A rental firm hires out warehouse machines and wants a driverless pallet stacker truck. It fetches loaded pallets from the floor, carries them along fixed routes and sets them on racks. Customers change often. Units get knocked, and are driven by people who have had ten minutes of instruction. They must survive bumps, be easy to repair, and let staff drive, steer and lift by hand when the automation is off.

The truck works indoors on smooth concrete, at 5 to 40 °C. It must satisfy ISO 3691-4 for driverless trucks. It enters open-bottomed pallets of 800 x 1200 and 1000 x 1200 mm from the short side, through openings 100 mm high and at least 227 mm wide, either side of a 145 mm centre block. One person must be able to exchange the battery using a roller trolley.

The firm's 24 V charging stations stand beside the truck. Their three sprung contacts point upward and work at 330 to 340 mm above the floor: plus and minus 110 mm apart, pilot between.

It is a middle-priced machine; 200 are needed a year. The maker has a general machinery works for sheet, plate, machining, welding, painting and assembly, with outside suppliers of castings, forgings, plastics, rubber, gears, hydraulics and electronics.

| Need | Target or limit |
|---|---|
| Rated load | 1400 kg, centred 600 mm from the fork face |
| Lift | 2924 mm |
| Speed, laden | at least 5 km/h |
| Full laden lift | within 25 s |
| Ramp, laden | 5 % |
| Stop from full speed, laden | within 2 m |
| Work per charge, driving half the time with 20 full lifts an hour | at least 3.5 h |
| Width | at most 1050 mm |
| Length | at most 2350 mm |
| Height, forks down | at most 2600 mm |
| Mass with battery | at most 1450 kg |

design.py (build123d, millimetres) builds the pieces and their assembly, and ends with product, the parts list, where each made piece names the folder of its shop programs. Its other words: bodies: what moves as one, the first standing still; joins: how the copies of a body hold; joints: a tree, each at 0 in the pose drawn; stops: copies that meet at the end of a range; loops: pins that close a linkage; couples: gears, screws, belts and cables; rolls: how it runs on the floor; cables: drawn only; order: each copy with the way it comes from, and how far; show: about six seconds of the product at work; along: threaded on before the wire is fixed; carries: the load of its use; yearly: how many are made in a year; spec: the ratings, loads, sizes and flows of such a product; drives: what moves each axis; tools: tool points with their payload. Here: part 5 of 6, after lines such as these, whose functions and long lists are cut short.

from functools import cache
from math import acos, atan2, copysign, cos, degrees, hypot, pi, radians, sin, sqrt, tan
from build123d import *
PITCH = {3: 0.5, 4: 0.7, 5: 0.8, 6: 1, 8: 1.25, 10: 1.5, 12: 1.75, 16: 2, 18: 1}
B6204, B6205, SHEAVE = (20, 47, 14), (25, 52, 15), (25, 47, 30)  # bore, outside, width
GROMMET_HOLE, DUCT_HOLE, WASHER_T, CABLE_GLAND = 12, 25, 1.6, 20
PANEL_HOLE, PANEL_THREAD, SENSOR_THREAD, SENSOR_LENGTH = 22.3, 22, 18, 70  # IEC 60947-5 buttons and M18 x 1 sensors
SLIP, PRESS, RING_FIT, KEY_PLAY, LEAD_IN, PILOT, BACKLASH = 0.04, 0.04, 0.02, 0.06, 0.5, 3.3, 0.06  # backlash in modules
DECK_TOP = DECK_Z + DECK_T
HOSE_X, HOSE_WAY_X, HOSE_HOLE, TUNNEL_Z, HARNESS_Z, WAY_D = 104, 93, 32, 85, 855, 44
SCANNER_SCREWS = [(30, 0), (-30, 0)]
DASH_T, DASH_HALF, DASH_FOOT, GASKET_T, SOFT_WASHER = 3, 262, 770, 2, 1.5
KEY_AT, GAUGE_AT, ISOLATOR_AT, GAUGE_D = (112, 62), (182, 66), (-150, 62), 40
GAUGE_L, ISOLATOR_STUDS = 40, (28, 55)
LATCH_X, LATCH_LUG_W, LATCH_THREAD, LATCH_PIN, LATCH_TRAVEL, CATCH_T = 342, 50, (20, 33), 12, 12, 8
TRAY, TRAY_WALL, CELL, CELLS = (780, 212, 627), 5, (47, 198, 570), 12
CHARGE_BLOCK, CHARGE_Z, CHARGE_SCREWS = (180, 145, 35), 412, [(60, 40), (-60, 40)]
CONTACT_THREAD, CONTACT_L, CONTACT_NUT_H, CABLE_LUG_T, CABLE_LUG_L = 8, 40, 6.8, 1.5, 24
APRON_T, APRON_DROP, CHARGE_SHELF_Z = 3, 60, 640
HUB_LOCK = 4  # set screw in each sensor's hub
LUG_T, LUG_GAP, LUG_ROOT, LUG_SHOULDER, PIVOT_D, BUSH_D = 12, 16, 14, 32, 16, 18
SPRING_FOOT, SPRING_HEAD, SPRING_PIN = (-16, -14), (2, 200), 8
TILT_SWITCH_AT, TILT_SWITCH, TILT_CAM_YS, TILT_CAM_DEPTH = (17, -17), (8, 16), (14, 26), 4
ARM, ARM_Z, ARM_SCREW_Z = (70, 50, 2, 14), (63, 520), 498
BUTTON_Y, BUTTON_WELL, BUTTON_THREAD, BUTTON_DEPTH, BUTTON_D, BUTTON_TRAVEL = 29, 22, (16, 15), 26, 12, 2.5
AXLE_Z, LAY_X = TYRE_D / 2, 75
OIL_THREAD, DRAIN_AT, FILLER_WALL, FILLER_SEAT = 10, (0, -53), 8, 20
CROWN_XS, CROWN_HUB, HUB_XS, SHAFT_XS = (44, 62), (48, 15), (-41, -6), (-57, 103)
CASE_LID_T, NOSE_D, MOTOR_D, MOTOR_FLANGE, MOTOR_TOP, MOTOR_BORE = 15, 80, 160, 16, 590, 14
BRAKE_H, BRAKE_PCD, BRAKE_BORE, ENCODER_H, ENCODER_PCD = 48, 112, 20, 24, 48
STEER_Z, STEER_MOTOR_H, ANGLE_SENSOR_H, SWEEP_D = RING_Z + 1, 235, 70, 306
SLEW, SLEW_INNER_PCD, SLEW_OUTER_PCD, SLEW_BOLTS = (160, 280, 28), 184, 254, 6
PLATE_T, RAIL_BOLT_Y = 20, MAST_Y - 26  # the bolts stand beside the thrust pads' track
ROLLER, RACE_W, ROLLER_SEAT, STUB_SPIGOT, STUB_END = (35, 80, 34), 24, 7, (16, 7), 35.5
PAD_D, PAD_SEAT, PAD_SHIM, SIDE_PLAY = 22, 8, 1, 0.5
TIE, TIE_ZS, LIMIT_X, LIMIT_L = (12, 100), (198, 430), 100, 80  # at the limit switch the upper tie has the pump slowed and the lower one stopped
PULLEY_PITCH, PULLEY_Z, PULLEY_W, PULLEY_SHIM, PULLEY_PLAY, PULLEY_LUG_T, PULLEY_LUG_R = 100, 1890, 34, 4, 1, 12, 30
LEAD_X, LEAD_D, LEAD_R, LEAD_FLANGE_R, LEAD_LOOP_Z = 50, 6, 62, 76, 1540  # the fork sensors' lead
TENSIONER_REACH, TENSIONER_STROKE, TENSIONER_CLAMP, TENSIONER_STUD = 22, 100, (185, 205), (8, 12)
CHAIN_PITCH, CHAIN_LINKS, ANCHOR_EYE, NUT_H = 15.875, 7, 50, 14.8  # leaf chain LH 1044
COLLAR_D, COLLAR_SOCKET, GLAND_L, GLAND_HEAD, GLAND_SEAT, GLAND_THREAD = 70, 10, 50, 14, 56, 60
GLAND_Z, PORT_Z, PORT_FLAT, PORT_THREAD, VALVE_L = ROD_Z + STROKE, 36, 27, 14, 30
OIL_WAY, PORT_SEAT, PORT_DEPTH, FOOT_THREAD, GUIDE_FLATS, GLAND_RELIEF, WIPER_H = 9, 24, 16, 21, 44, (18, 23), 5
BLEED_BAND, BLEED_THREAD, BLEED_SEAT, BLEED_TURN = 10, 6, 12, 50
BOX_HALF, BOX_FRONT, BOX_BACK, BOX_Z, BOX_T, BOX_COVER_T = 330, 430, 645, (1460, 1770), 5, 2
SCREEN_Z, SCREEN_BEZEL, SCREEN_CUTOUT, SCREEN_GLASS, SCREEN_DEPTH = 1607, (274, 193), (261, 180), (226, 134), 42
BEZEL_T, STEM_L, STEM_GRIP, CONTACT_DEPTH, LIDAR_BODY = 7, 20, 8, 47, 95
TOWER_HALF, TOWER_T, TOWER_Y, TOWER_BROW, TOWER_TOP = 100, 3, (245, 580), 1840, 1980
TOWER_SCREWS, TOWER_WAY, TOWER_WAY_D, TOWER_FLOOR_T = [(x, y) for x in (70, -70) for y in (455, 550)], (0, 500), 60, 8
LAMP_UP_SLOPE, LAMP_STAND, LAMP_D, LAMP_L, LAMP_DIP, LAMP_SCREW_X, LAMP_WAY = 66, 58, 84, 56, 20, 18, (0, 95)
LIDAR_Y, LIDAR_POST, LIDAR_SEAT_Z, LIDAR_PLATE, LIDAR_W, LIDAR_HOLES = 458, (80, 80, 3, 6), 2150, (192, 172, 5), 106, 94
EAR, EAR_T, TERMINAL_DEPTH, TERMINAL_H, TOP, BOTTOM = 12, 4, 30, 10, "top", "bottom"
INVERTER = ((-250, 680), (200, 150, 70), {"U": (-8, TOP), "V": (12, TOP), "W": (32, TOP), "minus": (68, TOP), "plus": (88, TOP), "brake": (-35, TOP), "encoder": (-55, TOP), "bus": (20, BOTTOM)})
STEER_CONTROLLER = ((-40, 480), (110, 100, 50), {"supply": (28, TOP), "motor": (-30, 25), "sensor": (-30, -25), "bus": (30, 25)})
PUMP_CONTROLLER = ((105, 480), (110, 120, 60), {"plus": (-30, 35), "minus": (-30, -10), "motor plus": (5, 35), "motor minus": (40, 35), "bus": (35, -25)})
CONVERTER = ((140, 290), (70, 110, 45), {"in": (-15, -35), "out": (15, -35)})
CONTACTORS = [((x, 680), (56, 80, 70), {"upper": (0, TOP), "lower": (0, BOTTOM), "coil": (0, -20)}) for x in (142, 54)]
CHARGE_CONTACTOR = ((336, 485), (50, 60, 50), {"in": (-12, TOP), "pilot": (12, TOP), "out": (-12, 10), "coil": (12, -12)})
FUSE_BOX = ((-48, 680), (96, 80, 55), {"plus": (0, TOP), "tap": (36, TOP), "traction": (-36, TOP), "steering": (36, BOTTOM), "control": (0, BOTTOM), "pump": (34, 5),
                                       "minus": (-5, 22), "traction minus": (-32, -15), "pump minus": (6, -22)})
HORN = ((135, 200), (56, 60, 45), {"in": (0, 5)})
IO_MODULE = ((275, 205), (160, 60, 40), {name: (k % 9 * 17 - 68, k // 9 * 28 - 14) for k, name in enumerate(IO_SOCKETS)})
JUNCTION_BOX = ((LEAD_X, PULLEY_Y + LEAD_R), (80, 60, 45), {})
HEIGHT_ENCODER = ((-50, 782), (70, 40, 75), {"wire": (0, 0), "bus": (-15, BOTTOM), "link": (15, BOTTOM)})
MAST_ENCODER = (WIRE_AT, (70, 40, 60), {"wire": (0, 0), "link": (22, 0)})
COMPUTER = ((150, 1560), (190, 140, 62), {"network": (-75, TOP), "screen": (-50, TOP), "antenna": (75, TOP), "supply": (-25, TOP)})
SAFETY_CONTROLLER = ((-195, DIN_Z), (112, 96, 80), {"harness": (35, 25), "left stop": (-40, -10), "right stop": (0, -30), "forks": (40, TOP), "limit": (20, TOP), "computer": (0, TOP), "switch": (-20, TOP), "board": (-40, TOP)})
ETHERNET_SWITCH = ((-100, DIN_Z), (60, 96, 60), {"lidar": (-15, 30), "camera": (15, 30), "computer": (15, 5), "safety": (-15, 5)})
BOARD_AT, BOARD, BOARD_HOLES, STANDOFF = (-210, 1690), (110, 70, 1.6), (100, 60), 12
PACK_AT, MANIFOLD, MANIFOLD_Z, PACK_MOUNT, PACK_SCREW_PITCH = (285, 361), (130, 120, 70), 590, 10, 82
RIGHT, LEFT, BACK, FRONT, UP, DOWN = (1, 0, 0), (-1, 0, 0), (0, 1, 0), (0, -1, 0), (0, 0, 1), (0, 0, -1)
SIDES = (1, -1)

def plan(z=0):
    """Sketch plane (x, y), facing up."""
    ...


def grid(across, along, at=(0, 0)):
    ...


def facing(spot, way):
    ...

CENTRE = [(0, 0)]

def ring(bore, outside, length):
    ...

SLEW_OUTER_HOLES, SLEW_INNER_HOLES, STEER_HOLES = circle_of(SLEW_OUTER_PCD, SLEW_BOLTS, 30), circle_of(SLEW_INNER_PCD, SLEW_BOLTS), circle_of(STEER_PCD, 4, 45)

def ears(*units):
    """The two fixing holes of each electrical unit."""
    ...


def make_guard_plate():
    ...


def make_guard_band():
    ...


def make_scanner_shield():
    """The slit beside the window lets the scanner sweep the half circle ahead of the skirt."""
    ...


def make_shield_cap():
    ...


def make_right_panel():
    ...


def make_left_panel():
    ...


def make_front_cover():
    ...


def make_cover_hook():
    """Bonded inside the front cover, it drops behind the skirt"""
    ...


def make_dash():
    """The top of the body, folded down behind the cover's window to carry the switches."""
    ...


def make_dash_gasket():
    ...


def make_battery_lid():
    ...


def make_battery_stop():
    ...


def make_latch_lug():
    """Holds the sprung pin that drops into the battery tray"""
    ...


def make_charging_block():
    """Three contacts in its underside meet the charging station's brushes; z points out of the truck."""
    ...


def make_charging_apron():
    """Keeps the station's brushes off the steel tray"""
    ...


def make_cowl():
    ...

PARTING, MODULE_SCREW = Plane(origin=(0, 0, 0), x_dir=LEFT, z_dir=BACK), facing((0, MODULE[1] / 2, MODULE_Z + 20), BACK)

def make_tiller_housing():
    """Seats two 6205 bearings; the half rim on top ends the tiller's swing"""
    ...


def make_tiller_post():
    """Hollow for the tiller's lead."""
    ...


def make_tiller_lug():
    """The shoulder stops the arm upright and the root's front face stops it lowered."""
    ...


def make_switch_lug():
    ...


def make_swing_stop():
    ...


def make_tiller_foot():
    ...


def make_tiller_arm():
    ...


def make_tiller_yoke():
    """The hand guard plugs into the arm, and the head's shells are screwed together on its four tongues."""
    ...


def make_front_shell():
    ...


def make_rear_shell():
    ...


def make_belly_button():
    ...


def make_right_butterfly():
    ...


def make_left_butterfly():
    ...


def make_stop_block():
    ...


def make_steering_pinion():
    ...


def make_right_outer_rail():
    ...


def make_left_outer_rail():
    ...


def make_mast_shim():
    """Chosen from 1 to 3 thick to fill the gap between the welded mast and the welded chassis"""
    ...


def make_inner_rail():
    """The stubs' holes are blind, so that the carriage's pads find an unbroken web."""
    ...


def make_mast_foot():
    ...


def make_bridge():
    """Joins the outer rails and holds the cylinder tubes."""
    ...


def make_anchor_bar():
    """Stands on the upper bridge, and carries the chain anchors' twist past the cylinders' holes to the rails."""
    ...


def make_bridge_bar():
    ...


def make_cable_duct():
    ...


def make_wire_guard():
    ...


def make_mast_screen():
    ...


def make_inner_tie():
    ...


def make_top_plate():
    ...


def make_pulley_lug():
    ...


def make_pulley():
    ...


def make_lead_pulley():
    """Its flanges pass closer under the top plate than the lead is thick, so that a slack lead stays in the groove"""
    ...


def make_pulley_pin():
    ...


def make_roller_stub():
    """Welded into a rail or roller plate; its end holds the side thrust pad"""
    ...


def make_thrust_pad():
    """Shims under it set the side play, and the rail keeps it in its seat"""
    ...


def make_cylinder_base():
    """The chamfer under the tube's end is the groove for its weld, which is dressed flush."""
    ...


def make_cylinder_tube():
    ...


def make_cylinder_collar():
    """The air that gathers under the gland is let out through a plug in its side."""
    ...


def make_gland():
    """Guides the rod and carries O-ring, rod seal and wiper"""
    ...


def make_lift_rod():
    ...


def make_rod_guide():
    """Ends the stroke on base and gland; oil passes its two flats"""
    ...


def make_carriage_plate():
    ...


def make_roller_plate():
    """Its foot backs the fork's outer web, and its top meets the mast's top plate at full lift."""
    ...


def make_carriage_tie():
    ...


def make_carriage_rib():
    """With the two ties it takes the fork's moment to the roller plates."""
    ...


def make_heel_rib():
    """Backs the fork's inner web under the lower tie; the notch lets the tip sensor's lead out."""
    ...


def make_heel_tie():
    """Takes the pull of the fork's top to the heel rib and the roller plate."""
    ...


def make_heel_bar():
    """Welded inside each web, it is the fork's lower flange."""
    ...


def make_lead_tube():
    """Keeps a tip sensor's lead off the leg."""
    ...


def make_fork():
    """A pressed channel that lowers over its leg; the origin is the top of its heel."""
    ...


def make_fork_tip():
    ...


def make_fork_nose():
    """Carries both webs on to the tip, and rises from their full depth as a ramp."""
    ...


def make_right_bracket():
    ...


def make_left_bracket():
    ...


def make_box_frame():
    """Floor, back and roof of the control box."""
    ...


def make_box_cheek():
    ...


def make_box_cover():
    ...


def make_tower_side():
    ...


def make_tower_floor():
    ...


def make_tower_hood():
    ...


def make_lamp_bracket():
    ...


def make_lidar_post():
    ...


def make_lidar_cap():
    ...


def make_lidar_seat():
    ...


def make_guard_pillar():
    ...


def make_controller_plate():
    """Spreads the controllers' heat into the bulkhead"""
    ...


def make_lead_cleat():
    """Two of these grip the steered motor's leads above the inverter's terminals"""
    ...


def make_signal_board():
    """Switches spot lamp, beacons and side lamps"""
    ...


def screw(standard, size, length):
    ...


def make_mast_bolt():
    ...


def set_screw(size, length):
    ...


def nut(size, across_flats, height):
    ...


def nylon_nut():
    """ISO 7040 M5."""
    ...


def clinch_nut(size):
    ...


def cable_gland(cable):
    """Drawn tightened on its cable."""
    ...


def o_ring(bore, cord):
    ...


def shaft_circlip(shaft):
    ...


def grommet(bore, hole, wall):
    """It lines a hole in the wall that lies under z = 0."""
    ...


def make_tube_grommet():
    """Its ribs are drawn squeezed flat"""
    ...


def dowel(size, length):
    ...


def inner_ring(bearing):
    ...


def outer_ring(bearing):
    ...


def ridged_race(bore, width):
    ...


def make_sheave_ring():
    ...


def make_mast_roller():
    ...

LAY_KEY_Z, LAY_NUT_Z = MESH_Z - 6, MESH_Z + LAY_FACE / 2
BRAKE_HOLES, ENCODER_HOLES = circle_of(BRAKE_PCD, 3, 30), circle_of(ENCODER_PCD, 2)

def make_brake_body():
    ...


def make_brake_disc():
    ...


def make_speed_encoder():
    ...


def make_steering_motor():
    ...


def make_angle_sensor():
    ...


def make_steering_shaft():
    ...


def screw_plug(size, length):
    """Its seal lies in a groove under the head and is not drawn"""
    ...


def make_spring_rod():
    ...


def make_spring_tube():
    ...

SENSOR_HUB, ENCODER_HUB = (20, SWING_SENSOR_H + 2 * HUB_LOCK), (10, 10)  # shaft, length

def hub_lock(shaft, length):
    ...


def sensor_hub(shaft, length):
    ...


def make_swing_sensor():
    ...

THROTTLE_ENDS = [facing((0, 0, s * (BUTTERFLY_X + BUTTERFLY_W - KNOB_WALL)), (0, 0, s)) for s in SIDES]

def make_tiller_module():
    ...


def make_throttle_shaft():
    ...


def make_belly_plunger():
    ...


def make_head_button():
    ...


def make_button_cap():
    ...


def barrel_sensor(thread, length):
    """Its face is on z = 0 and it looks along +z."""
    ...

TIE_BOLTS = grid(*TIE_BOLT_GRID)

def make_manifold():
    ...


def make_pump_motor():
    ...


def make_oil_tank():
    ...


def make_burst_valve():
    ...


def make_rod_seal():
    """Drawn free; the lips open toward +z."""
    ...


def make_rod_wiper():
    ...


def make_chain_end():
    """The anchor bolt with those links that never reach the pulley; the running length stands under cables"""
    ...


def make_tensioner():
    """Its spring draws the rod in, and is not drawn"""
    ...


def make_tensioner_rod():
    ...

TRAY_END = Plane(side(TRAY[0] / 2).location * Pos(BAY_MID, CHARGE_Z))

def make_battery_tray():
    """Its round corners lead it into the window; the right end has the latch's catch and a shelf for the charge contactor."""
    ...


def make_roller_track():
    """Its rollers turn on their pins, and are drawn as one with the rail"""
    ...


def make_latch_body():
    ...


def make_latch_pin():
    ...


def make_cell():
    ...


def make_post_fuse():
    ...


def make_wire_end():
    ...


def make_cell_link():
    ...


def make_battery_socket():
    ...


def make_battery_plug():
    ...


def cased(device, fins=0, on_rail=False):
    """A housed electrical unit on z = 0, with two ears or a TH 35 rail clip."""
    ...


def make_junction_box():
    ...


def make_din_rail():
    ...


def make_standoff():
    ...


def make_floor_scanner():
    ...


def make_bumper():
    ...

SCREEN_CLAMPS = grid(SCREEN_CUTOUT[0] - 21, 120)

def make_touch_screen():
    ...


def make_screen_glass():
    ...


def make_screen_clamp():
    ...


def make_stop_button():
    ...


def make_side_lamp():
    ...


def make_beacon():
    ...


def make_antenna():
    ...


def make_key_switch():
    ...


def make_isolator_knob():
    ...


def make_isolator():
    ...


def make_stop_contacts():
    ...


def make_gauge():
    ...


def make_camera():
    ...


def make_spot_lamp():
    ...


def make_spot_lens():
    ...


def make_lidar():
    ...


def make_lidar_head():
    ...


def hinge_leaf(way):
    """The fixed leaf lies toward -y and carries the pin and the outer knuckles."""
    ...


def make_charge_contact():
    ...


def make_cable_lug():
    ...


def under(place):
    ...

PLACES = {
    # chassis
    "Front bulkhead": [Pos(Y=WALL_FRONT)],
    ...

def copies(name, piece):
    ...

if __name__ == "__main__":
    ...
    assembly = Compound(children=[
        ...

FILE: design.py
        *copies("Finger bolt", screw("ISO4762", 10, 90)),  # Finger bolt
        *copies("Stop block", make_stop_block()),  # Stop block
        *copies("Brake body", make_brake_body()),  # Brake body
        *copies("Brake disc", make_brake_disc()),  # Brake disc
        *copies("Brake screw", screw("ISO4762", 6, 60)),  # Brake screw
        *copies("Speed encoder", make_speed_encoder()),  # Speed encoder
        *copies("Encoder hub", sensor_hub(*ENCODER_HUB)),  # Encoder hub
        *copies("Encoder lock", set_screw(HUB_LOCK, HUB_LOCK)),  # Encoder lock
        *copies("Encoder screw", screw("ISO4762", 4, 12)),  # Encoder screw
        *copies("Steering motor", make_steering_motor()),  # Steering motor
        *copies("Steering shaft", make_steering_shaft()),  # Steering shaft
        *copies("Angle sensor", make_angle_sensor()),  # Angle sensor
        *copies("Angle shaft", make_steering_shaft()),  # Angle shaft
        *copies("Steering screw", screw("ISO4762", 6, 25)),  # Steering screw
        *copies("Steering pinion", make_steering_pinion()),  # Steering pinion
        *copies("Pinion washer", ring(6.6, 22, 2)),  # Pinion washer
        *copies("Pinion screw", screw("ISO4762", 6, 16)),  # Pinion screw
        *copies("Right outer rail", make_right_outer_rail()),  # Right outer rail
        *copies("Left outer rail", make_left_outer_rail()),  # Left outer rail
        *copies("Mast foot", make_mast_foot()),  # Mast foot
        *copies("Bridge", make_bridge()),  # Bridge
        *copies("Anchor bar", make_anchor_bar()),  # Anchor bar
        *copies("Bridge bar", make_bridge_bar()),  # Bridge bar
        *copies("Cable duct", make_cable_duct()),  # Cable duct
        *copies("Wire guard", make_wire_guard()),  # Wire guard
        *copies("Mast shim", make_mast_shim()),  # Mast shim
        *copies("Mast bolt", make_mast_bolt()),  # Mast bolt
        *copies("Mast screen", make_mast_screen()),  # Mast screen
        *copies("Screen washer", ring(6.4, 18, WASHER_T)),  # Screen washer
        *copies("Screen screw", screw("ISO7380", 6, 16)),  # Screen screw
        *copies("Duct grommet", grommet(14, DUCT_HOLE, PLATE_T)),  # Duct grommet
        *copies("Hose grommet", grommet(26, HOSE_HOLE, PLATE_T)),  # Hose grommet
        *copies("Height encoder", cased(HEIGHT_ENCODER)),  # Height encoder
        *copies("Height encoder screw", screw("ISO4762", 5, 12)),  # Height encoder screw
        *copies("Mast encoder", cased(MAST_ENCODER)),  # Mast encoder
        *copies("Mast encoder screw", screw("ISO4762", 5, 12)),  # Mast encoder screw
        *copies("Tensioner", make_tensioner()),  # Tensioner
        *copies("Tensioner rod", make_tensioner_rod()),  # Tensioner rod
        *copies("Limit switch", barrel_sensor(SENSOR_THREAD, LIMIT_L)),  # Limit switch
        *copies("Limit nut", nut(SENSOR_THREAD, 24, 4)),  # Limit nut
        *copies("Cylinder base", make_cylinder_base()),  # Cylinder base
        *copies("Cylinder tube", make_cylinder_tube()),  # Cylinder tube
        *copies("Cylinder collar", make_cylinder_collar()),  # Cylinder collar
        *copies("Bleed plug", screw_plug(BLEED_THREAD, 6)),  # Bleed plug
        *copies("Gland", make_gland()),  # Gland
        *copies("Gland ring", o_ring(50, 3.55)),  # Gland ring
        *copies("Rod seal", make_rod_seal()),  # Rod seal
        *copies("Rod wiper", make_rod_wiper()),  # Rod wiper
        *copies("Lift rod", make_lift_rod()),  # Lift rod
        *copies("Rod guide", make_rod_guide()),  # Rod guide
        *copies("Guide screw", screw("ISO4762", 12, 35)),  # Guide screw
        *copies("Foot screw", screw("ISO4762", 12, 35)),  # Foot screw
        *copies("Rod screw", screw("ISO10642", 12, 40)),  # Rod screw
        *copies("Burst valve", make_burst_valve()),  # Burst valve
        *copies("Inner rail", make_inner_rail()),  # Inner rail
        *copies("Inner tie", make_inner_tie()),  # Inner tie
        *copies("Top plate", make_top_plate()),  # Top plate
        *copies("Wire end", make_wire_end()),  # Wire end
        *copies("Pulley lug", make_pulley_lug()),  # Pulley lug
        *copies("Pulley", make_pulley()),  # Pulley
        *copies("Lead pulley", make_lead_pulley()),  # Lead pulley
        *copies("Pulley bearing outer", make_sheave_ring()),  # Pulley bearing outer
        *copies("Pulley bearing inner", ridged_race(SHEAVE[0], SHEAVE[2])),  # Pulley bearing inner
        *copies("Pulley shim", ring(25.1, 32, PULLEY_SHIM)),  # Pulley shim
        *copies("Pulley pin", make_pulley_pin()),  # Pulley pin
        *copies("Pulley circlip", shaft_circlip(25)),  # Pulley circlip
        *copies("Pin lock", set_screw(6, 20)),  # Pin lock
        *copies("Roller stub", make_roller_stub()),  # Roller stub
        *copies("Thrust pad", make_thrust_pad()),  # Thrust pad
        *copies("Pad shim", ring(15, 21, PAD_SHIM)),  # Pad shim
        *copies("Mast roller", make_mast_roller()),  # Mast roller
        *copies("Roller race", ridged_race(ROLLER[0], RACE_W)),  # Roller race
        *copies("Roller circlip", shaft_circlip(35)),  # Roller circlip
        *copies("Chain end", make_chain_end()),  # Chain end
        *copies("Anchor nut", nut(16, 24, NUT_H)),  # Anchor nut
        *copies("Adjusting nut", nut(16, 24, NUT_H)),  # Adjusting nut
        *copies("Lock nut", nut(16, 24, NUT_H)),  # Lock nut
        *copies("Carriage plate", make_carriage_plate()),  # Carriage plate
        *copies("Roller plate", make_roller_plate()),  # Roller plate
        *copies("Carriage tie", make_carriage_tie()),  # Carriage tie
        *copies("Carriage rib", make_carriage_rib()),  # Carriage rib
        *copies("Heel rib", make_heel_rib()),  # Heel rib
        *copies("Heel tie", make_heel_tie()),  # Heel tie
        *copies("Fork", make_fork()),  # Fork
        *copies("Heel bar", make_heel_bar()),  # Heel bar
        *copies("Fork tip", make_fork_tip()),  # Fork tip
        *copies("Fork nose", make_fork_nose()),  # Fork nose
        *copies("Lead tube", make_lead_tube()),  # Lead tube
        *copies("Tube grommet", make_tube_grommet()),  # Tube grommet
        *copies("Tip sensor", barrel_sensor(SENSOR_THREAD, SENSOR_LENGTH)),  # Tip sensor
        *copies("Pallet sensor", barrel_sensor(SENSOR_THREAD, SENSOR_LENGTH)),  # Pallet sensor
        *copies("Tip nut", nut(SENSOR_THREAD, 24, 4)),  # Tip nut
        *copies("Pallet nut", nut(SENSOR_THREAD, 24, 4)),  # Pallet nut
        *copies("Junction box", make_junction_box()),  # Junction box
        *copies("Junction gland", cable_gland(12)),  # Junction gland
        *copies("Junction screw", screw("ISO4762", 5, 12)),  # Junction screw
        *copies("Manifold", make_manifold()),  # Manifold
        *copies("Pump motor", make_pump_motor()),  # Pump motor
        *copies("Oil tank", make_oil_tank()),  # Oil tank
        *copies("Tie bolt", screw("ISO4762", 6, 90)),  # Tie bolt
        *copies("Pack mount", ring(11, 36, PACK_MOUNT)),  # Pack mount
        *copies("Pack bolt", screw("ISO4762", 10, 140)),  # Pack bolt
        *copies("Controller plate", make_controller_plate()),  # Controller plate
        *copies("Plate bolt", screw("ISO4762", 8, 20)),  # Plate bolt
        *copies("Inverter", cased(INVERTER, fins=13)),  # Inverter
        *copies("Steering controller", cased(STEER_CONTROLLER)),  # Steering controller
        *copies("Pump controller", cased(PUMP_CONTROLLER)),  # Pump controller
        *copies("Converter", cased(CONVERTER)),  # Converter
        *copies("Contactor", cased(CONTACTORS[0])),  # Contactor
        *copies("Fuse box", cased(FUSE_BOX)),  # Fuse box
        *copies("Inverter screw", screw("ISO4762", 5, 10)),  # Inverter screw
        *copies("Unit screw", screw("ISO4762", 5, 10)),  # Unit screw
        *copies("Lead cleat", make_lead_cleat()),  # Lead cleat
        *copies("Cleat screw", screw("ISO4762", 5, 65)),  # Cleat screw
        *copies("Horn", cased(HORN)),  # Horn
        *copies("Input module", cased(IO_MODULE)),  # Input module
        *copies("Deck screw", screw("ISO4762", 5, 12)),  # Deck screw
        *copies("Battery socket", make_battery_socket()),  # Battery socket
        *copies("Battery plug", make_battery_plug()),  # Battery plug
        *copies("Socket screw", screw("ISO4762", 5, 12)),  # Socket screw
        *copies("Battery tray", make_battery_tray()),  # Battery tray
        *copies("Cell", make_cell()),  # Cell
        *copies("Cell link", make_cell_link()),  # Cell link
        *copies("Post fuse", make_post_fuse()),  # Post fuse
        *copies("Battery stop", make_battery_stop()),  # Battery stop
        *copies("Roller track", make_roller_track()),  # Roller track
        *copies("Track screw", screw("ISO4762", 6, 12)),  # Track screw
        *copies("Latch lug", make_latch_lug()),  # Latch lug
        *copies("Latch body", make_latch_body()),  # Latch body
        *copies("Latch pin", make_latch_pin()),  # Latch pin
        *copies("Charge contactor", cased(CHARGE_CONTACTOR)),  # Charge contactor
        *copies("Shelf screw", screw("ISO4762", 5, 12)),  # Shelf screw
        *copies("Charging apron", make_charging_apron()),  # Charging apron
        *copies("Charging block", make_charging_block()),  # Charging block
        *copies("Charge contact", make_charge_contact()),  # Charge contact
        *copies("Contact nut", nut(CONTACT_THREAD, 13, CONTACT_NUT_H)),  # Contact nut
        *copies("Cable lug", make_cable_lug()),  # Cable lug
        *copies("Lug nut", nut(CONTACT_THREAD, 13, CONTACT_NUT_H)),  # Lug nut
        *copies("Block washer", ring(6.4, 12, WASHER_T)),  # Block washer
        *copies("Block screw", screw("ISO4762", 6, 35)),  # Block screw
        *copies("Dash", make_dash()),  # Dash
        *copies("Dash screw", screw("ISO7380", 6, 12)),  # Dash screw
        *copies("Key switch", make_key_switch()),  # Key switch
        *copies("Isolator knob", make_isolator_knob()),  # Isolator knob
        *copies("Isolator", make_isolator()),  # Isolator
        *copies("Dash nut", nut(PANEL_THREAD, 27, 6)),  # Dash nut
        *copies("Gauge", make_gauge()),  # Gauge
        *copies("Gauge nut", nut(GAUGE_D, 46, 6)),  # Gauge nut
        *copies("Cover nut", clinch_nut(6)),  # Cover nut
        *copies("Dash gasket", make_dash_gasket()),  # Dash gasket
        *copies("Front cover", make_front_cover()),  # Front cover
        *copies("Cover hook", make_cover_hook()),  # Cover hook
        *copies("Cover washer", ring(6.4, 14, SOFT_WASHER)),  # Cover washer
        *copies("Cover screw", screw("ISO7380", 6, 16)),  # Cover screw
        *copies("Right panel", make_right_panel()),  # Right panel
        *copies("Left panel", make_left_panel()),  # Left panel
        *copies("Panel screw", screw("ISO7380", 8, 12)),  # Panel screw
        *copies("Battery lid", make_battery_lid()),  # Battery lid
        *copies("Fixed leaf", hinge_leaf(-1)),  # Fixed leaf
        *copies("Lid leaf", hinge_leaf(1)),  # Lid leaf
        *copies("Hinge screw", screw("ISO7380", 5, 16)),  # Hinge screw
        *copies("Leaf screw", screw("ISO7380", 5, 16)),  # Leaf screw
        *copies("Hinge nut", nylon_nut()),  # Hinge nut
        *copies("Leaf nut", nylon_nut()),  # Leaf nut
        *copies("Cowl", make_cowl()),  # Cowl
        *copies("Cowl screw", screw("TAPPING", 4.2, 25)),  # Cowl screw
        *copies("Guard plate", make_guard_plate()),  # Guard plate
        *copies("Guard band", make_guard_band()),  # Guard band
        *copies("Scanner shield", make_scanner_shield()),  # Scanner shield
        *copies("Shield cap", make_shield_cap()),  # Shield cap
        *copies("Bumper", make_bumper()),  # Bumper
        *copies("Guard bolt", screw("ISO4762", 6, 20)),  # Guard bolt
        *copies("Floor scanner", make_floor_scanner()),  # Floor scanner
        *copies("Scanner screw", screw("ISO4762", 5, 16)),  # Scanner screw
        *copies("Tiller housing", make_tiller_housing()),  # Tiller housing
        *copies("Housing bolt", screw("ISO10642", 8, 25)),  # Housing bolt
        *copies("Post bearing outer", outer_ring(B6205)),  # Post bearing outer
        *copies("Post bearing inner", inner_ring(B6205)),  # Post bearing inner
        *copies("Tiller post", make_tiller_post()),  # Tiller post
        *copies("Swing stop", make_swing_stop()),  # Swing stop
        *copies("Post circlip", shaft_circlip(25)),  # Post circlip
        *copies("Swing sensor", make_swing_sensor()),  # Swing sensor
        *copies("Sensor hub", sensor_hub(*SENSOR_HUB)),  # Sensor hub
        *copies("Sensor lock", set_screw(HUB_LOCK, HUB_LOCK)),  # Sensor lock
        *copies("Sensor screw", screw("ISO4762", 4, 25)),  # Sensor screw
        *copies("Tiller lug", make_tiller_lug()),  # Tiller lug
        *copies("Switch lug", make_switch_lug()),  # Switch lug
        *copies("Pivot bush", ring(PIVOT_D + 0.06, BUSH_D + SLIP, LUG_T)),  # Pivot bush
        *copies("Anchor pin", dowel(SPRING_PIN, 40)),  # Anchor pin
        *copies("Pivot pin", dowel(PIVOT_D, 100)),  # Pivot pin
        *copies("Pivot lock", set_screw(6, 20)),  # Pivot lock
        *copies("Spring pin", ring(5, SPRING_PIN, ARM[0])),  # Spring pin
        *copies("Spring rod", make_spring_rod()),  # Spring rod
        *copies("Spring tube", make_spring_tube()),  # Spring tube
        *copies("Tiller foot", make_tiller_foot()),  # Tiller foot
        *copies("Tiller arm", make_tiller_arm()),  # Tiller arm
        *copies("Tilt switch", barrel_sensor(*TILT_SWITCH)),  # Tilt switch
        *copies("Tilt nut", nut(TILT_SWITCH[0], 13, 3)),  # Tilt nut
        *copies("Tiller yoke", make_tiller_yoke()),  # Tiller yoke
        *copies("Front shell", make_front_shell()),  # Front shell
        *copies("Rear shell", make_rear_shell()),  # Rear shell
        *copies("Head button", make_head_button()),  # Head button
        *copies("Button cap", make_button_cap()),  # Button cap
        *copies("Button nut", nut(BUTTON_THREAD[0], 18, 3)),  # Button nut
        *copies("Head screw", screw("TAPPING", 4.2, 25)),  # Head screw
        *copies("Grip screw", screw("TAPPING", 3.5, 16)),  # Grip screw
        *copies("Arm screw", screw("ISO7380", 6, 12)),  # Arm screw
        *copies("Tiller module", make_tiller_module()),  # Tiller module
        *copies("Throttle shaft", make_throttle_shaft()),  # Throttle shaft
        *copies("Belly plunger", make_belly_plunger()),  # Belly plunger
        *copies("Module screw", screw("ISO4762", 4, 10)),  # Module screw
        *copies("Right butterfly", make_right_butterfly()),  # Right butterfly
        *copies("Left butterfly", make_left_butterfly()),  # Left butterfly
        *copies("Butterfly screw", screw("ISO7380", 3, 8)),  # Butterfly screw
        *copies("Belly button", make_belly_button()),  # Belly button
        *copies("Right bracket", make_right_bracket()),  # Right bracket
        *copies("Left bracket", make_left_bracket()),  # Left bracket
        *copies("Bracket bolt", screw("ISO7380", 10, 20)),  # Bracket bolt
        *copies("Box frame", make_box_frame()),  # Box frame
        *copies("Box cheek", make_box_cheek()),  # Box cheek
        *copies("Box grommet", grommet(5, GROMMET_HOLE, BOX_T)),  # Box grommet
        *copies("Box washer", ring(8.4, 16, WASHER_T)),  # Box washer
        *copies("Box bolt", screw("ISO4762", 8, 16)),  # Box bolt
        *copies("Harness gland", cable_gland(13)),  # Harness gland
        *copies("Lead gland", cable_gland(LEAD_D)),  # Lead gland
        *copies("Box cover", make_box_cover()),  # Box cover
        *copies("Box screw", screw("ISO7380", 5, 8)),  # Box screw
        *copies("Computer", cased(COMPUTER, fins=15)),  # Computer
        *copies("Computer screw", screw("ISO4762", 5, 10)),  # Computer screw
        *copies("Din rail", make_din_rail()),  # Din rail
        *copies("Rail screw", screw("ISO7380", 5, 6)),  # Rail screw
        *copies("Safety controller", cased(SAFETY_CONTROLLER, on_rail=True)),  # Safety controller
        *copies("Ethernet switch", cased(ETHERNET_SWITCH, on_rail=True)),  # Ethernet switch
        *copies("Standoff", make_standoff()),  # Standoff
        *copies("Signal board", make_signal_board()),  # Signal board

        *copies("Board screw", screw("ISO4762", 3, 6)),  # Board screw
        *copies("Touch screen", make_touch_screen()),  # Touch screen
        *copies("Screen glass", make_screen_glass()),  # Screen glass
        *copies("Screen clamp", make_screen_clamp()),  # Screen clamp
        *copies("Clamp screw", screw("ISO4762", 4, 10)),  # Clamp screw
        *copies("Stop button", make_stop_button()),  # Stop button
        *copies("Stop contacts", make_stop_contacts()),  # Stop contacts
        *copies("Side lamp", make_side_lamp()),  # Side lamp
        *copies("Side nut", nut(PANEL_THREAD, 27, 6)),  # Side nut
        *copies("Beacon", make_beacon()),  # Beacon
        *copies("Antenna", make_antenna()),  # Antenna
        *copies("Roof nut", nut(PANEL_THREAD, 27, 6)),  # Roof nut
        *copies("Tower floor", make_tower_floor()),  # Tower floor
        *copies("Tower side", make_tower_side()),  # Tower side
        *copies("Tower hood", make_tower_hood()),  # Tower hood
        *copies("Tower screw", screw("ISO4762", 6, 12)),  # Tower screw
        *copies("Tower grommet", grommet(TOWER_WAY_D - 6, TOWER_WAY_D, BOX_T + TOWER_FLOOR_T)),  # Tower grommet
        *copies("Camera nut", clinch_nut(4)),  # Camera nut
        *copies("Lamp nut", clinch_nut(5)),  # Lamp nut
        *copies("Camera", make_camera()),  # Camera
        *copies("Camera screw", screw("ISO7380", 4, 16)),  # Camera screw
        *copies("Lamp grommet", grommet(5, GROMMET_HOLE, TOWER_T)),  # Lamp grommet
        *copies("Lamp bracket", make_lamp_bracket()),  # Lamp bracket
        *copies("Lamp screw", screw("ISO7380", 5, 8)),  # Lamp screw
        *copies("Spot lamp", make_spot_lamp()),  # Spot lamp
        *copies("Spot lens", make_spot_lens()),  # Spot lens
        *copies("Lamp pivot", screw("ISO7380", 6, 12)),  # Lamp pivot
        *copies("Lidar post", make_lidar_post()),  # Lidar post
        *copies("Lidar seat", make_lidar_seat()),  # Lidar seat
        *copies("Lidar", make_lidar()),  # Lidar
        *copies("Lidar head", make_lidar_head()),  # Lidar head
        *copies("Lidar screw", screw("ISO4762", 5, 12)),  # Lidar screw
        *copies("Guard pillar", make_guard_pillar()),  # Guard pillar
        *copies("Pillar screw", screw("ISO7380", 5, 16)),  # Pillar screw
        *copies("Lidar cap", make_lidar_cap()),  # Lidar cap
        *copies("Cap screw", screw("ISO7380", 5, 16)),  # Cap screw
    ])


# ---------------------------------------------------------------- parts list
S235, S355, C45, ALLOY, CASE_STEEL = "mild steel S235", "structural steel S355", "steel C45", "alloy steel 42CrMo4", "case-hardening steel 16MnCr5"
FREE_CUTTING, ALUMINIUM = "free-cutting steel 11SMnPb30", "aluminium 5052-H32"
RED, RED_PLASTIC, DARK, BLACK, RUBBER = "#d8342f paint", "#d8342f plastic", "#2b2e34 paint", "black plastic", "black rubber"
STEEL, ZINC, BLACKENED = "ground steel", "zinc steel", "blackened steel"


def made(material, finish, threads=None):
    return {"material": material, "finish": finish, **({"threads": threads} if threads else {})}


def standard(name):
    return {"bought": name}


def unit(name, finish, grams, threads=None, **more):
    return {"bought": name, "finish": finish, "grams": grams, **({"threads": threads} if threads else {}), **more}


def sleeve(size, grams):
    return unit(f"sleeve grommet {size}", RUBBER, grams, material="rubber EPDM")


def stud(size, pitch, start, end, male=True):
    return [{"male": male, "d": size, "pitch": pitch, "from": [0, 0, start], "to": [0, 0, end]}]


def tapped(face, spots, size, depth):
    return [{"male": False, "d": size, "pitch": PITCH[size], "from": list(face.from_local_coords((*spot, 0))), "to": list(face.from_local_coords((*spot, -depth)))} for spot in spots]


CASTOR_NAME = "swivel castor, top plate 140 x 110, 150 x 50 polyurethane, 600 kg"
LOAD_WHEEL = "polyurethane load wheel 85 x 85 on a steel core, for 6204 bearings, 900 kg"
DRIVE_WHEEL = "polyurethane drive wheel 230 x 90 on a cast rim, 1400 kg"
BEVEL_SET = "lapped spiral bevel gear set, module 2.5, 10:50, splined and piloted bore"
SLEWING_RING = "sealed four-point slewing bearing 160 x 280 x 28, static 150 kN"
TRACTION_MOTOR = "AC traction motor 24 V 2300 W, 2830 rpm, 7.8 N m, 24 N m peak"
BRAKE = "spring-applied brake 16 N m, 24 V, bore 20, 128 x 48"
SPEED_ENCODER = "two-channel magnetic speed encoder, 10 mm shaft, 5 V"
SWING_SENSOR = "two-channel hollow-shaft angle sensor, 20 mm, 5 V"
STEERING_MOTOR = "planetary gear motor 24 V 300 W, 50:1, 60 rpm, 38 N m, with encoder"
ANGLE_SENSOR = "absolute multi-turn angle encoder, CANopen, 24 V"
MAST_ROLLER = "sealed double-row mast roller bearing 35 x 80 x 34, static 60 kN"
SHEAVE_BEARING = "sealed full-complement roller bearing for sheaves NNF 5005, 25 x 47 x 30, static 65 kN"
LAY_BEARING = "taper roller bearing 32203, 17 x 40 x 17.25"
POWER_PACK = "hydraulic power pack 24 V 3000 W, gear pump 12 l/min, 6 l tank, with check, lowering and 160 bar relief valves"
CONNECTOR = "battery connector DIN 43589, 24 V 320 A, with pilot contacts"
BATTERY = "lead traction battery 24 V 250 Ah in a steel tray, with a 300 A post fuse and an 80 A fused charging tap"
ISOLATOR = "battery isolator switch 24 V 350 A"
BATTERY_LATCH = "index plunger M20x1.5, pin 12, travel 12, with rest position"
LEAD_TENSIONER = "spring cable tensioner with clamp, stroke 100, 30 to 60 N, stud M8"
HEAD_BUTTON = "panel push button 16 mm, momentary, raised, with leads, 24 V"
LID_HINGE = "torque hinge 50 x 50, 1.5 N m, for M5"
GAS_SPRING = "gas spring with eyes 10/22, stroke 40, length 218, 1300 N"
TILLER_MODULE = "tiller control module with spring-centred throttle and reversing switch, CAN, 24 V"
TOUCH_SCREEN = "10 inch touch screen, 24 V 7 W"
STOP_BUTTON = "latching emergency stop button 22 mm, two channels, 24 V"
SPOT_LAMP = "blue LED spot lamp, 24 V 6 W"
LIDAR = "navigation lidar 360 deg, 24 V 10 W"
STEM, SENSOR_BARREL = stud(PANEL_THREAD, 1.5, 0, -STEM_L), stud(SENSOR_THREAD, 1, 0, -SENSOR_LENGTH)
ON_STEM = stud(PANEL_THREAD, 1.5, STEM_GRIP - STEM_L, -STEM_L, male=False)
SENSOR_NUT = unit("sensor lock nut M18 x 1", "nickel", 7, stud(SENSOR_THREAD, 1, 4, 0, male=False))
SHAFT_END = tapped(facing((0, 0, STEER_Z + 0.5 - DECK_TOP), DOWN), CENTRE, 6, 18)
GLAND_M20, NARROW_GLAND = (unit(f"cable gland M20 x 1.5, cable {sizes} mm, nylon, IP68", "grey plastic", 10, stud(CABLE_GLAND, 1.5, 0, -9)) for sizes in ("7 to 13", "5 to 9"))
PANEL_NUT = unit("panel nut M22 x 1.5", "grey plastic", 4, stud(PANEL_THREAD, 1.5, 6, 0, male=False))
CIRCLIP_25 = unit("shaft circlip DIN 471 25 x 1.2, groove 23.9 x 1.3", BLACKENED, 2, material="spring steel")

PIECES = {
    # chassis
    "Front bulkhead": made(S355, RED),
    "Rear bulkhead": made(S355, RED),
    "Right frame": made(S355, RED),
    "Left frame": made(S355, RED),
    "Battery floor": made(S355, RED),
    "Skirt": made(S355, RED),
    "Deck": made(S355, RED),
    "Drive plate": made(S355, RED),
    "Web": made(S355, RED),
    "Tiller shelf": made(S355, RED),
    "Castor seat": made(S355, RED),
    "Castor column": made(S355, RED),
    "Panel lug": made(S355, RED),
    "Leg": made(S355, RED),
    "Toe": made(S355, RED),
    "Wheel cheek": made(S355, RED),
    "Lid ledge": made(S235, RED),
    "Encoder shelf": made(S355, RED),
    "Wall grommet": sleeve("38 x 44 x 12", 9),
    "Deck grommet": sleeve("74 x 80 x 20", 23),
    # idle wheels
    "Load wheel": unit(LOAD_WHEEL, STEEL, 1260),
    "Load tyre": unit(LOAD_WHEEL, "#3a3630 rubber", 240),
    "Load bearing outer": standard("BEARING 6204"),
    "Load bearing inner": standard("BEARING 6204"),
    "Load spacer": made(FREE_CUTTING, ZINC),
    "String guard": made(FREE_CUTTING, ZINC),
    "Load axle": made(ALLOY, ZINC),
    "Axle pin": unit("spring pin ISO 8752 5 x 55", BLACKENED, 5),
    "Castor shim": made(S235, ZINC),
    "Castor plate": unit(CASTOR_NAME, ZINC, 1100),
    "Castor fork": unit(CASTOR_NAME, ZINC, 1500),
    "Castor wheel": unit(CASTOR_NAME, "#3a3630 rubber", 2400),
    "Castor bolt": standard("ISO4762 M10x25"),
    # gearbox and drive wheel
    "Gear case": made("cast iron", DARK),
    "Bevel pinion": unit(BEVEL_SET, STEEL, 260, stud(16, 1.5, AXLE_Z - LAY_NUT_Z + 2, AXLE_Z - LAY_NUT_Z - 9)),
    "Crown wheel": unit(BEVEL_SET, STEEL, 1620),
    "Lay cup": unit(LAY_BEARING, STEEL, 36),
    "Lay cone": unit(LAY_BEARING, STEEL, 68),
    "Lay spacer": made(C45, BLACKENED),
    "Lay shim": unit("shim washer DIN 988 17 x 24 x 0.5", STEEL, 1),
    "Cup spacer": made(C45, BLACKENED),
    "Cup retainer": made(C45, BLACKENED),
    "Retainer screw": standard("ISO10642 M5x16"),
    "Lay key": unit("parallel key DIN 6885 A 5 x 5 x 25", STEEL, 5),
    "Lay gear": made(CASE_STEEL, STEEL),
    "Lay nut": unit("self-locking thin nut M16 x 1.5, all metal", ZINC, 19, stud(16, 1.5, 8, 0, male=False)),
    "Wheel shaft": made(ALLOY, STEEL, stud(20, 1.5, HUB_XS[0] - 2, SHAFT_XS[0])),
    "Crown collar": made(C45, BLACKENED),
    "Crown spacer": made(C45, BLACKENED),
    "Wheel cup": unit("taper roller bearing 30206, 30 x 62 x 17.25", STEEL, 80),
    "Wheel cone": unit("taper roller bearing 30206, 30 x 62 x 17.25", STEEL, 150),
    "Shaft seal": unit("shaft seal DIN 3760 30 x 52 x 7", RUBBER, 16, material="rubber NBR"),
    "Case cover": made(C45, DARK),
    "Cover ring": standard("ORING 131x3"),
    "Cover bolt": standard("ISO4762 M6x20"),
    "Oil plug": unit("screw plug M10 x 1 with captive seal, ISO 9974", ZINC, 7, stud(OIL_THREAD, 1, 0, -8)),
    "Breather": unit("gearbox breather M10 x 1 with baffle", "brass", 14, stud(OIL_THREAD, 1, 0, -8)),
    "Hub key": unit("parallel key DIN 6885 A 6 x 6 x 25", STEEL, 7),
    "Wheel hub": made(C45, BLACKENED),
    "Hub washer": standard("ISO7089 M20"),
    "Hub nut": unit("self-locking thin nut M20 x 1.5, all metal", ZINC, 37, stud(20, 1.5, 10, 0, male=False)),
    "Drive rim": unit(DRIVE_WHEEL, DARK, 4700),
    "Drive tyre": unit(DRIVE_WHEEL, "#3a3630 rubber", 1700),
    "Wheel bolt": standard("ISO4762 M10x20"),
    "Case dowel": standard("ISO2338 8x40"),
    "Case lid": made(S355, BLACKENED),
    "Lid bolt": standard("ISO10642 M10x35"),
    # steering, motor and brake
    "Nose ring": standard("ORING 80x2"),
    "Steering gear": made(ALLOY, BLACKENED),
    "Slewing inner ring": unit(SLEWING_RING, STEEL, 3700),
    "Slewing outer ring": unit(SLEWING_RING, STEEL, 4900, tapped(plan(SLEW[2]), SLEW_OUTER_HOLES, 10, SLEW[2])),
    "Slewing bolt": standard("ISO4762 M10x40"),
    "Traction stator": unit(TRACTION_MOTOR, "aluminium", 17500, tapped(plan(MOTOR_TOP), BRAKE_HOLES, 6, 15)),
    "Traction rotor": unit(TRACTION_MOTOR, STEEL, 7500),
    "Motor seal": unit("shaft seal DIN 3760 25 x 40 x 7", RUBBER, 9, material="rubber FKM"),
    "Motor pinion": made(CASE_STEEL, STEEL),
    "Motor bolt": standard("ISO4762 M10x80"),
    "Steering finger": made(S355, BLACKENED),
    "Finger bolt": standard("ISO4762 M10x90"),
    "Stop block": made(S355, RED),
    "Brake body": unit(BRAKE, ZINC, 2350, tapped(plan(BRAKE_H), ENCODER_HOLES, 4, 10)),
    "Brake disc": unit(BRAKE, BLACKENED, 255),
    "Brake screw": standard("ISO4762 M6x60"),
    "Speed encoder": unit(SPEED_ENCODER, BLACK, 80),
    "Encoder hub": unit(SPEED_ENCODER, STEEL, 15, tapped(hub_lock(*ENCODER_HUB), CENTRE, HUB_LOCK, HUB_LOCK)),
    "Encoder lock": standard("ISO4026 M4x4"),
    "Encoder screw": standard("ISO4762 M4x12"),
    "Steering motor": unit(STEERING_MOTOR, DARK, 4300),
    "Steering shaft": unit(STEERING_MOTOR, STEEL, 220, SHAFT_END),
    "Angle sensor": unit(ANGLE_SENSOR, "aluminium", 520),
    "Angle shaft": unit(ANGLE_SENSOR, STEEL, 220, SHAFT_END),
    "Steering screw": standard("ISO4762 M6x25"),
    "Steering pinion": made(ALLOY, BLACKENED),
    "Pinion washer": unit("large washer ISO 7094 M6", ZINC, 5),
    "Pinion screw": standard("ISO4762 M6x16"),
    # outer mast
    "Right outer rail": made(S355, DARK),
    "Left outer rail": made(S355, DARK),
    "Mast foot": made(S355, DARK),
    "Bridge": made(S355, DARK),
    "Anchor bar": made(S355, DARK),
    "Bridge bar": made(S355, DARK),
    "Cable duct": made(S235, DARK),
    "Wire guard": made(S235, DARK),
    "Mast shim": made(S235, ZINC),
    "Mast bolt": unit("flanged button head screw ISO 7380-2 M12 x 30, class 10.9", RED, 40, stud(12, PITCH[12], 0, -30)),
    "Mast screen": made("PC", "clear"),
    "Screen washer": unit("large washer ISO 7093 M6", ZINC, 3),
    "Screen screw": standard("ISO7380 M6x16"),
    "Duct grommet": sleeve("14 x 25 x 20", 10),
    "Hose grommet": sleeve("26 x 32 x 20", 9),
    "Height encoder": unit("absolute draw-wire encoder, 3.5 m, CANopen, 24 V", "aluminium", 600),
    "Height encoder screw": standard("ISO4762 M5x12"),
    "Mast encoder": unit("absolute draw-wire encoder, 2 m, CANopen, 24 V", "aluminium", 450),
    "Mast encoder screw": standard("ISO4762 M5x12"),
    "Tensioner": unit(LEAD_TENSIONER, "aluminium", 140, stud(TENSIONER_STUD[0], PITCH[8], 0, -TENSIONER_STUD[1])),
    "Tensioner rod": unit(LEAD_TENSIONER, "aluminium", 70),
    "Limit switch": unit("inductive proximity switch M18 x 1, 80 long, range 8, 24 V", "nickel", 60, stud(SENSOR_THREAD, 1, 0, -LIMIT_L)),
    "Limit nut": SENSOR_NUT,
    # cylinders
    "Cylinder base": made(S355, DARK),
    "Cylinder tube": made(S355, DARK),
    "Cylinder collar": made(S355, DARK, stud(GLAND_THREAD, 2, GLAND_L, GLAND_RELIEF[1], male=False)),
    "Bleed plug": unit("bleed plug M6 with captive seal, 400 bar", ZINC, 3, stud(BLEED_THREAD, 1, 0, -6)),
    "Gland": made("ductile iron", BLACKENED, stud(GLAND_THREAD, 2, GLAND_L - 5, 24)),
    "Gland ring": standard("ORING 50x3.55"),
    "Rod seal": unit("hydraulic rod seal 40 x 50 x 7, polyurethane u-cup, 400 bar", "blue rubber", 5, material="polyurethane rubber"),
    "Rod wiper": unit("rod wiper 40 x 48 x 5/7, metal cased", RUBBER, 6, material="rubber NBR"),
    "Lift rod": made("hardened shaft steel", "chrome"),
    "Rod guide": made("phosphor bronze", "bronze"),
    "Guide screw": standard("ISO4762 M12x35"),
    "Foot screw": standard("ISO4762 M12x35"),
    "Rod screw": standard("ISO10642 M12x40"),
    "Burst valve": unit("hose-burst valve M14 x 1.5, 250 bar", ZINC, 60, stud(PORT_THREAD, 1.5, 0, -11)),
    # inner mast, rollers and chains
    "Inner rail": made(S355, DARK),
    "Inner tie": made(S355, DARK),
    "Top plate": made(S355, DARK),
    "Wire end": unit("draw-wire end stud M5", ZINC, 5, stud(5, 0.8, 0, -8)),
    "Pulley lug": made(S355, DARK),
    "Pulley": made(C45, BLACKENED),
    "Lead pulley": made("acetal (POM)", BLACK),
    "Pulley bearing outer": unit(SHEAVE_BEARING, STEEL, 150),
    "Pulley bearing inner": unit(SHEAVE_BEARING, STEEL, 90),
    "Pulley shim": unit("spacer ring 25 x 32 x 4", STEEL, 10),
    "Pulley pin": made(ALLOY, ZINC),
    "Pulley circlip": CIRCLIP_25,
    "Pin lock": standard("ISO4026 M6x20"),
    "Roller stub": made(S355, STEEL),
    "Thrust pad": made("acetal (POM)", "white plastic"),
    "Pad shim": unit("shim washer DIN 988 15 x 21 x 1", STEEL, 1),
    "Mast roller": unit(MAST_ROLLER, STEEL, 740),
    "Roller race": unit(MAST_ROLLER, STEEL, 115),
    "Roller circlip": unit("shaft circlip DIN 471 35 x 1.5, groove 33 x 1.6", BLACKENED, 4, material="spring steel"),
    "Chain end": unit("leaf chain LH 1044 with M16 anchor bolts, 67 kN", BLACKENED, 400, stud(16, 2, 30, -56)),
    "Anchor nut": standard("ISO4032 M16"),
    "Adjusting nut": standard("ISO4032 M16"),
    "Lock nut": standard("ISO4032 M16"),
    # carriage
    "Carriage plate": made(S355, DARK),
    "Roller plate": made(S355, DARK),
    "Carriage tie": made(S355, DARK),
    "Carriage rib": made(S355, DARK),
    "Heel rib": made(S355, DARK),
    "Heel tie": made(S355, DARK),
    "Fork": made(S355, DARK),
    "Heel bar": made(S355, DARK),
    "Fork tip": made(S355, DARK),
    "Fork nose": made(S355, DARK),
    "Lead tube": made(S235, DARK),
    "Tube grommet": sleeve("5 x 9 x 8, push-in", 1),
    "Tip sensor": unit("diffuse photoelectric sensor M18 x 1, 24 V", "nickel", 50, SENSOR_BARREL),
    "Pallet sensor": unit("diffuse photoelectric sensor M18 x 1, 24 V", "nickel", 50, SENSOR_BARREL),
    "Tip nut": SENSOR_NUT,
    "Pallet nut": SENSOR_NUT,
    "Junction box": unit("sensor junction box IP67, 24 V", BLACK, 200, [hole for z in (0, JUNCTION_BOX[1][2] - TERMINAL_H) for hole in stud(CABLE_GLAND, 1.5, z, z + TERMINAL_H, male=False)]),
    "Junction gland": GLAND_M20,
    "Junction screw": standard("ISO4762 M5x12"),
    # hydraulic pack and electrics
    "Manifold": unit(POWER_PACK, "aluminium", 5500),
    "Pump motor": unit(POWER_PACK, DARK, 11500),
    "Oil tank": unit(POWER_PACK, "white plastic", 6000, tapped(plan(), TIE_BOLTS, 6, 15)),
    "Tie bolt": standard("ISO4762 M6x90"),
    "Pack mount": unit("sleeved rubber mount 36 x 10 for M10", RUBBER, 20),
    "Pack bolt": standard("ISO4762 M10x140"),
    "Controller plate": made(ALUMINIUM, "aluminium"),
    "Plate bolt": standard("ISO4762 M8x20"),
    "Inverter": unit("AC traction inverter 24 V 350 A with brake output, CAN", "aluminium", 2600),
    "Steering controller": unit("steering controller 24 V 50 A, CAN", "aluminium", 700),
    "Pump controller": unit("DC pump motor speed controller 24 V 250 A, CAN", "aluminium", 1100),
    "Converter": unit("isolated DC converter 24 V to 24 V, 240 W", "aluminium", 600),
    "Contactor": unit("sealed DC contactor 24 V 350 A with mirror contact", BLACK, 600),
    "Fuse box": unit("fuse box 24 V, 200 A, 200 A and 40 A on one bar and 15 A apart, with negative bar", BLACK, 500),
    "Inverter screw": standard("ISO4762 M5x10"),
    "Unit screw": standard("ISO4762 M5x10"),
    "Lead cleat": made("acetal (POM)", BLACK),
    "Cleat screw": standard("ISO4762 M5x65"),
    "Horn": unit("horn 24 V 10 W", BLACK, 200),
    "Input module": unit("safe input and output module, 18 sockets, 24 V", "yellow plastic", 500),
    "Deck screw": standard("ISO4762 M5x12"),
    "Battery socket": unit(CONNECTOR, BLACK, 400),
    "Battery plug": unit(CONNECTOR, BLACK, 450),
    "Socket screw": standard("ISO4762 M5x12"),
    # battery
    "Battery tray": unit(BATTERY, DARK, 42000, tapped(TRAY_END, CHARGE_SCREWS, 6, 2 * TRAY_WALL) + tapped(plan(CHARGE_SHELF_Z), ears(CHARGE_CONTACTOR), 5, CATCH_T)),
    "Cell": unit(BATTERY, "#77787a plastic", 14000),
    "Cell link": unit(BATTERY, RUBBER, 180),
    "Post fuse": unit(BATTERY, BLACK, 200),
    "Battery stop": made(S355, RED),
    "Roller track": unit("steel roller track 760 x 36 x 22, pitch 50, 600 kg", ZINC, 1900),
    "Track screw": standard("ISO4762 M6x12"),
    "Latch lug": made(S355, RED),
    "Latch body": unit(BATTERY_LATCH, ZINC, 66, stud(LATCH_THREAD[0], 1.5, -1, -LATCH_THREAD[1])),
    "Latch pin": unit(BATTERY_LATCH, BLACK, 66),
    "Charge contactor": unit("sealed DC contactor 24 V 100 A with pilot terminal", BLACK, 250),
    "Shelf screw": standard("ISO4762 M5x12"),
    "Charging apron": made("acetal (POM)", BLACK),
    "Charging block": made("acetal (POM)", "#2f9e68 plastic"),
    "Charge contact": unit("charging contact stud M8 x 40, 24 V 100 A", "copper", 34, stud(CONTACT_THREAD, PITCH[CONTACT_THREAD], 0, -CONTACT_L)),
    "Contact nut": standard("ISO4032 M8"),
    "Cable lug": unit("tube cable lug 10 mm2 for M8", "nickel", 7),
    "Lug nut": standard("ISO4032 M8"),
    "Block washer": standard("ISO7089 M6"),
    "Block screw": standard("ISO4762 M6x35"),
    # dash and covers
    "Dash": made(S235, DARK),
    "Dash screw": standard("ISO7380 M6x12"),
    "Key switch": unit("key switch 22 mm, off, manual, automatic, 24 V", BLACK, 60, STEM),
    "Isolator knob": unit(ISOLATOR, BLACK, 50, STEM),
    "Isolator": unit(ISOLATOR, BLACK, 350, ON_STEM),
    "Dash nut": PANEL_NUT,
    "Gauge": unit("battery and hour gauge 40 mm, 24 V", BLACK, 70, stud(GAUGE_D, 1.5, 0, -GAUGE_L)),
    "Gauge nut": unit("panel nut M40 x 1.5", BLACK, 8, stud(GAUGE_D, 1.5, 6, 0, male=False)),
    "Cover nut": standard("CLINCH M6"),
    "Dash gasket": made("foam", "black foam"),
    "Front cover": made("ABS", "#33373d plastic"),
    "Cover hook": made("ABS", "#33373d plastic"),
    "Cover washer": unit("rubber washer 6.4 x 14 x 1.5", RUBBER, 1, material="rubber EPDM"),
    "Cover screw": standard("ISO7380 M6x16"),
    "Right panel": made(S235, RED),
    "Left panel": made(S235, RED),
    "Panel screw": standard("ISO7380 M8x12"),
    "Battery lid": made(ALUMINIUM, DARK),
    "Fixed leaf": unit(LID_HINGE, BLACKENED, 45),
    "Lid leaf": unit(LID_HINGE, BLACKENED, 40),
    "Hinge screw": standard("ISO7380 M5x16"),
    "Leaf screw": standard("ISO7380 M5x16"),
    "Hinge nut": standard("ISO7040 M5"),
    "Leaf nut": standard("ISO7040 M5"),
    "Cowl": made("ABS", RED_PLASTIC),
    "Cowl screw": standard("TAPPING 4.2x25"),
    # guard
    "Guard plate": made(S235, DARK),
    "Guard band": made(S235, DARK),
    "Scanner shield": made(S235, DARK),
    "Shield cap": made(S235, DARK),
    "Bumper": unit("pressure-sensitive safety edge 85 x 25, 2.7 m, two channels", "#2e3136 rubber", 3800, material="rubber EPDM"),
    "Guard bolt": standard("ISO4762 M6x20"),
    "Floor scanner": unit("safety laser scanner 275 deg, 24 V 4 W", BLACK, 670, tapped(Plane(under(Pos())), SCANNER_SCREWS, 5, 11)),
    "Scanner screw": standard("ISO4762 M5x16"),
    # tiller
    "Tiller housing": made(S355, BLACKENED),
    "Housing bolt": standard("ISO10642 M8x25"),
    "Post bearing outer": standard("BEARING 6205"),
    "Post bearing inner": standard("BEARING 6205"),
    "Tiller post": made(ALLOY, BLACKENED),
    "Swing stop": made(S355, BLACKENED),
    "Post circlip": CIRCLIP_25,
    "Swing sensor": unit(SWING_SENSOR, BLACK, 70),
    "Sensor hub": unit(SWING_SENSOR, STEEL, 60, tapped(hub_lock(*SENSOR_HUB), CENTRE, HUB_LOCK, HUB_LOCK)),
    "Sensor lock": standard("ISO4026 M4x4"),
    "Sensor screw": standard("ISO4762 M4x25"),
    "Tiller lug": made(S355, BLACKENED),
    "Switch lug": made(S355, BLACKENED),
    "Pivot bush": unit("wrapped composite bush 16 x 18 x 12", "bronze", 5),
    "Anchor pin": standard("ISO2338 8x40"),
    "Pivot pin": standard("ISO2338 16x100"),
    "Pivot lock": standard("ISO4026 M6x20"),
    "Spring pin": unit("spring pin ISO 8752 8 x 70", BLACKENED, 16),
    "Spring rod": unit(GAS_SPRING, "chrome", 95),
    "Spring tube": unit(GAS_SPRING, "black paint", 110),
    "Tiller foot": made("cast steel", RED),
    "Tiller arm": made(S235, RED),
    "Tilt switch": unit("inductive proximity switch M8 x 1, 16 long, range 2, 24 V", "nickel", 8, stud(TILT_SWITCH[0], 1, 0, -TILT_SWITCH[1])),
    "Tilt nut": unit("sensor lock nut M8 x 1", "nickel", 2, stud(TILT_SWITCH[0], 1, 3, 0, male=False)),
    "Tiller yoke": made("aluminium A356", RED),
    "Front shell": made("PA6-GF30", "#33373d plastic"),
    "Rear shell": made("PA6-GF30", "#33373d plastic"),
    "Head button": unit(HEAD_BUTTON, BLACK, 14, stud(BUTTON_THREAD[0], 1, 0, -BUTTON_THREAD[1])),
    "Button cap": unit(HEAD_BUTTON, "grey plastic", 2),
    "Button nut": unit("panel nut M16 x 1", "nickel", 2, stud(BUTTON_THREAD[0], 1, 3, 0, male=False)),
    "Head screw": standard("TAPPING 4.2x25"),
    "Grip screw": standard("TAPPING 3.5x16"),
    "Arm screw": standard("ISO7380 M6x12"),
    "Tiller module": unit(TILLER_MODULE, BLACK, 140, tapped(MODULE_SCREW, CENTRE, 4, 10)),
    "Throttle shaft": unit(TILLER_MODULE, STEEL, 60, [hole for end in THROTTLE_ENDS for hole in tapped(end, CENTRE, 3, 8)]),
    "Belly plunger": unit(TILLER_MODULE, BLACK, 8),
    "Module screw": standard("ISO4762 M4x10"),
    "Right butterfly": made("ABS", RED_PLASTIC),
    "Left butterfly": made("ABS", RED_PLASTIC),
    "Butterfly screw": standard("ISO7380 M3x8"),
    "Belly button": made("ABS", RED_PLASTIC),
    # control box
    "Right bracket": made(S235, DARK),
    "Left bracket": made(S235, DARK),
    "Bracket bolt": standard("ISO7380 M10x20"),
    "Box frame": made(S355, DARK),
    "Box cheek": made(S235, DARK),
    "Box grommet": unit("cable grommet 5 x 12 x 5", RUBBER, 1, material="rubber EPDM"),
    "Box washer": standard("ISO7089 M8"),
    "Box bolt": standard("ISO4762 M8x16"),
    "Harness gland": GLAND_M20,
    "Lead gland": NARROW_GLAND,
    "Box cover": made(S235, DARK),
    "Box screw": standard("ISO7380 M5x8"),
    "Computer": unit("fanless industrial computer with radio, 24 V 40 W", "aluminium", 2100),
    "Computer screw": standard("ISO4762 M5x10"),
    "Din rail": unit("mounting rail TH 35 x 7.5, 260 long", ZINC, 90),
    "Rail screw": standard("ISO7380 M5x6"),
    "Safety controller": unit("safety controller with rail clip, 24 V 6 W", "yellow plastic", 550),
    "Ethernet switch": unit("Ethernet switch with powered ports and rail clip, 24 V 4 W", "aluminium", 300),
    "Standoff": unit("hexagon standoff M3 x 12, male and female", "brass", 2, stud(3, 0.5, 0, -BOX_T) + tapped(plan(STANDOFF), CENTRE, 3, 7)),
    "Signal board": made("FR4", "green"),
    "Board screw": standard("ISO4762 M3x6"),
    "Touch screen": unit(TOUCH_SCREEN, "#9aa0a8 plastic", 950, tapped(Plane(under(Pos(Z=-SCREEN_DEPTH))), SCREEN_CLAMPS, 4, 10)),
    "Screen glass": unit(TOUCH_SCREEN, "#eef3fa plastic", 150),
    "Screen clamp": unit("panel clamp for a touch screen", ZINC, 20),
    "Clamp screw": standard("ISO4762 M4x10"),
    "Stop button": unit(STOP_BUTTON, "red plastic", 30, STEM),
    "Stop contacts": unit(STOP_BUTTON, "grey plastic", 28, ON_STEM),
    "Side lamp": unit("dome indicator lamp 22 mm, 24 V 1 W", "white plastic", 35, STEM),
    "Side nut": PANEL_NUT,
    "Beacon": unit("red LED beacon 70 mm, 24 V 3 W", "#f0323c plastic", 180, STEM),
    "Antenna": unit("WLAN whip antenna, 22 mm panel mount", BLACK, 60, STEM),
    "Roof nut": PANEL_NUT,
    # sensor tower
    "Tower floor": made(S235, DARK),
    "Tower side": made(S235, DARK),
    "Tower hood": made(S355, DARK),
    "Tower screw": standard("ISO4762 M6x12"),
    "Tower grommet": sleeve("54 x 60 x 13", 13),
    "Camera nut": standard("CLINCH M4"),
    "Lamp nut": standard("CLINCH M5"),
    "Camera": unit("3D obstacle camera, 24 V 5 W", BLACK, 400),
    "Camera screw": standard("ISO7380 M4x16"),
    "Lamp grommet": unit("cable grommet 5 x 12 x 3", RUBBER, 1, material="rubber EPDM"),
    "Lamp bracket": made(S235, DARK),
    "Lamp screw": standard("ISO7380 M5x8"),
    "Spot lamp": unit(SPOT_LAMP, DARK, 380, [hole for s in SIDES for hole in tapped(facing((s * (LAMP_D / 2 + 2), 0, 0), (s, 0, 0)), CENTRE, 6, 12)]),
    "Spot lens": unit(SPOT_LAMP, "#4d8dff plastic", 40),
    "Lamp pivot": standard("ISO7380 M6x12"),
    "Lidar post": made(S235, DARK),
    "Lidar seat": made(S235, DARK),
    "Lidar": unit(LIDAR, "#2b3f66 paint", 900, tapped(Plane(under(Pos())), grid(LIDAR_HOLES, LIDAR_HOLES), 5, 10)),
    "Lidar head": unit(LIDAR, "#7a2a3a plastic", 200),
    "Lidar screw": standard("ISO4762 M5x12"),
    "Guard pillar": made(FREE_CUTTING, BLACKENED),
    "Pillar screw": standard("ISO7380 M5x16"),
    "Lidar cap": made(S235, DARK),
    "Cap screw": standard("ISO7380 M5x16"),
}


# ---------------------------------------------------------------- bodies, joins and joints
def every(*names):
    """All copies of each piece named; a name that has its number stands for itself."""
    return [copy for name in names for copy in ([f"{name}-{k + 1}" for k in range(len(PLACES[name]))] if name in PLACES else [name])]


def some(numbers, *names):
    return [f"{name}-{k}" for name in names for k in numbers]


def place_of(copy):
    name, _, number = copy.rpartition("-")
    return PLACES[name][int(number) - 1]


def axis_of(place):
    return Plane(place).z_dir


def joined(kind, many, few):
    """Each of the many to its share of the few."""
    many, few = (every(names) if isinstance(names, str) else every(*names) for names in (many, few))
    return [[copy, few[k * len(few) // len(many)], kind] for k, copy in enumerate(many)]


def hinge(name, carrier, place, moves=None, **more):
    return {"name": name, "type": "hinge", "on": carrier, "moves": moves or name, "at": list(place.position), "axis": list(axis_of(place)), **more}


def slide(name, carrier, place, moves=None, **more):
    return {**hinge(name, carrier, place, moves, **more), "type": "slide"}


MAST_STUBS, CARRIAGE_STUBS = (1, 2, 3, 4), (5, 6, 7, 8)
LUGS, OUTER_RAILS, SHEAVES = ("Tiller lug", "Switch lug"), every("Right outer rail", "Left outer rail"), every("Pulley", "Lead pulley")
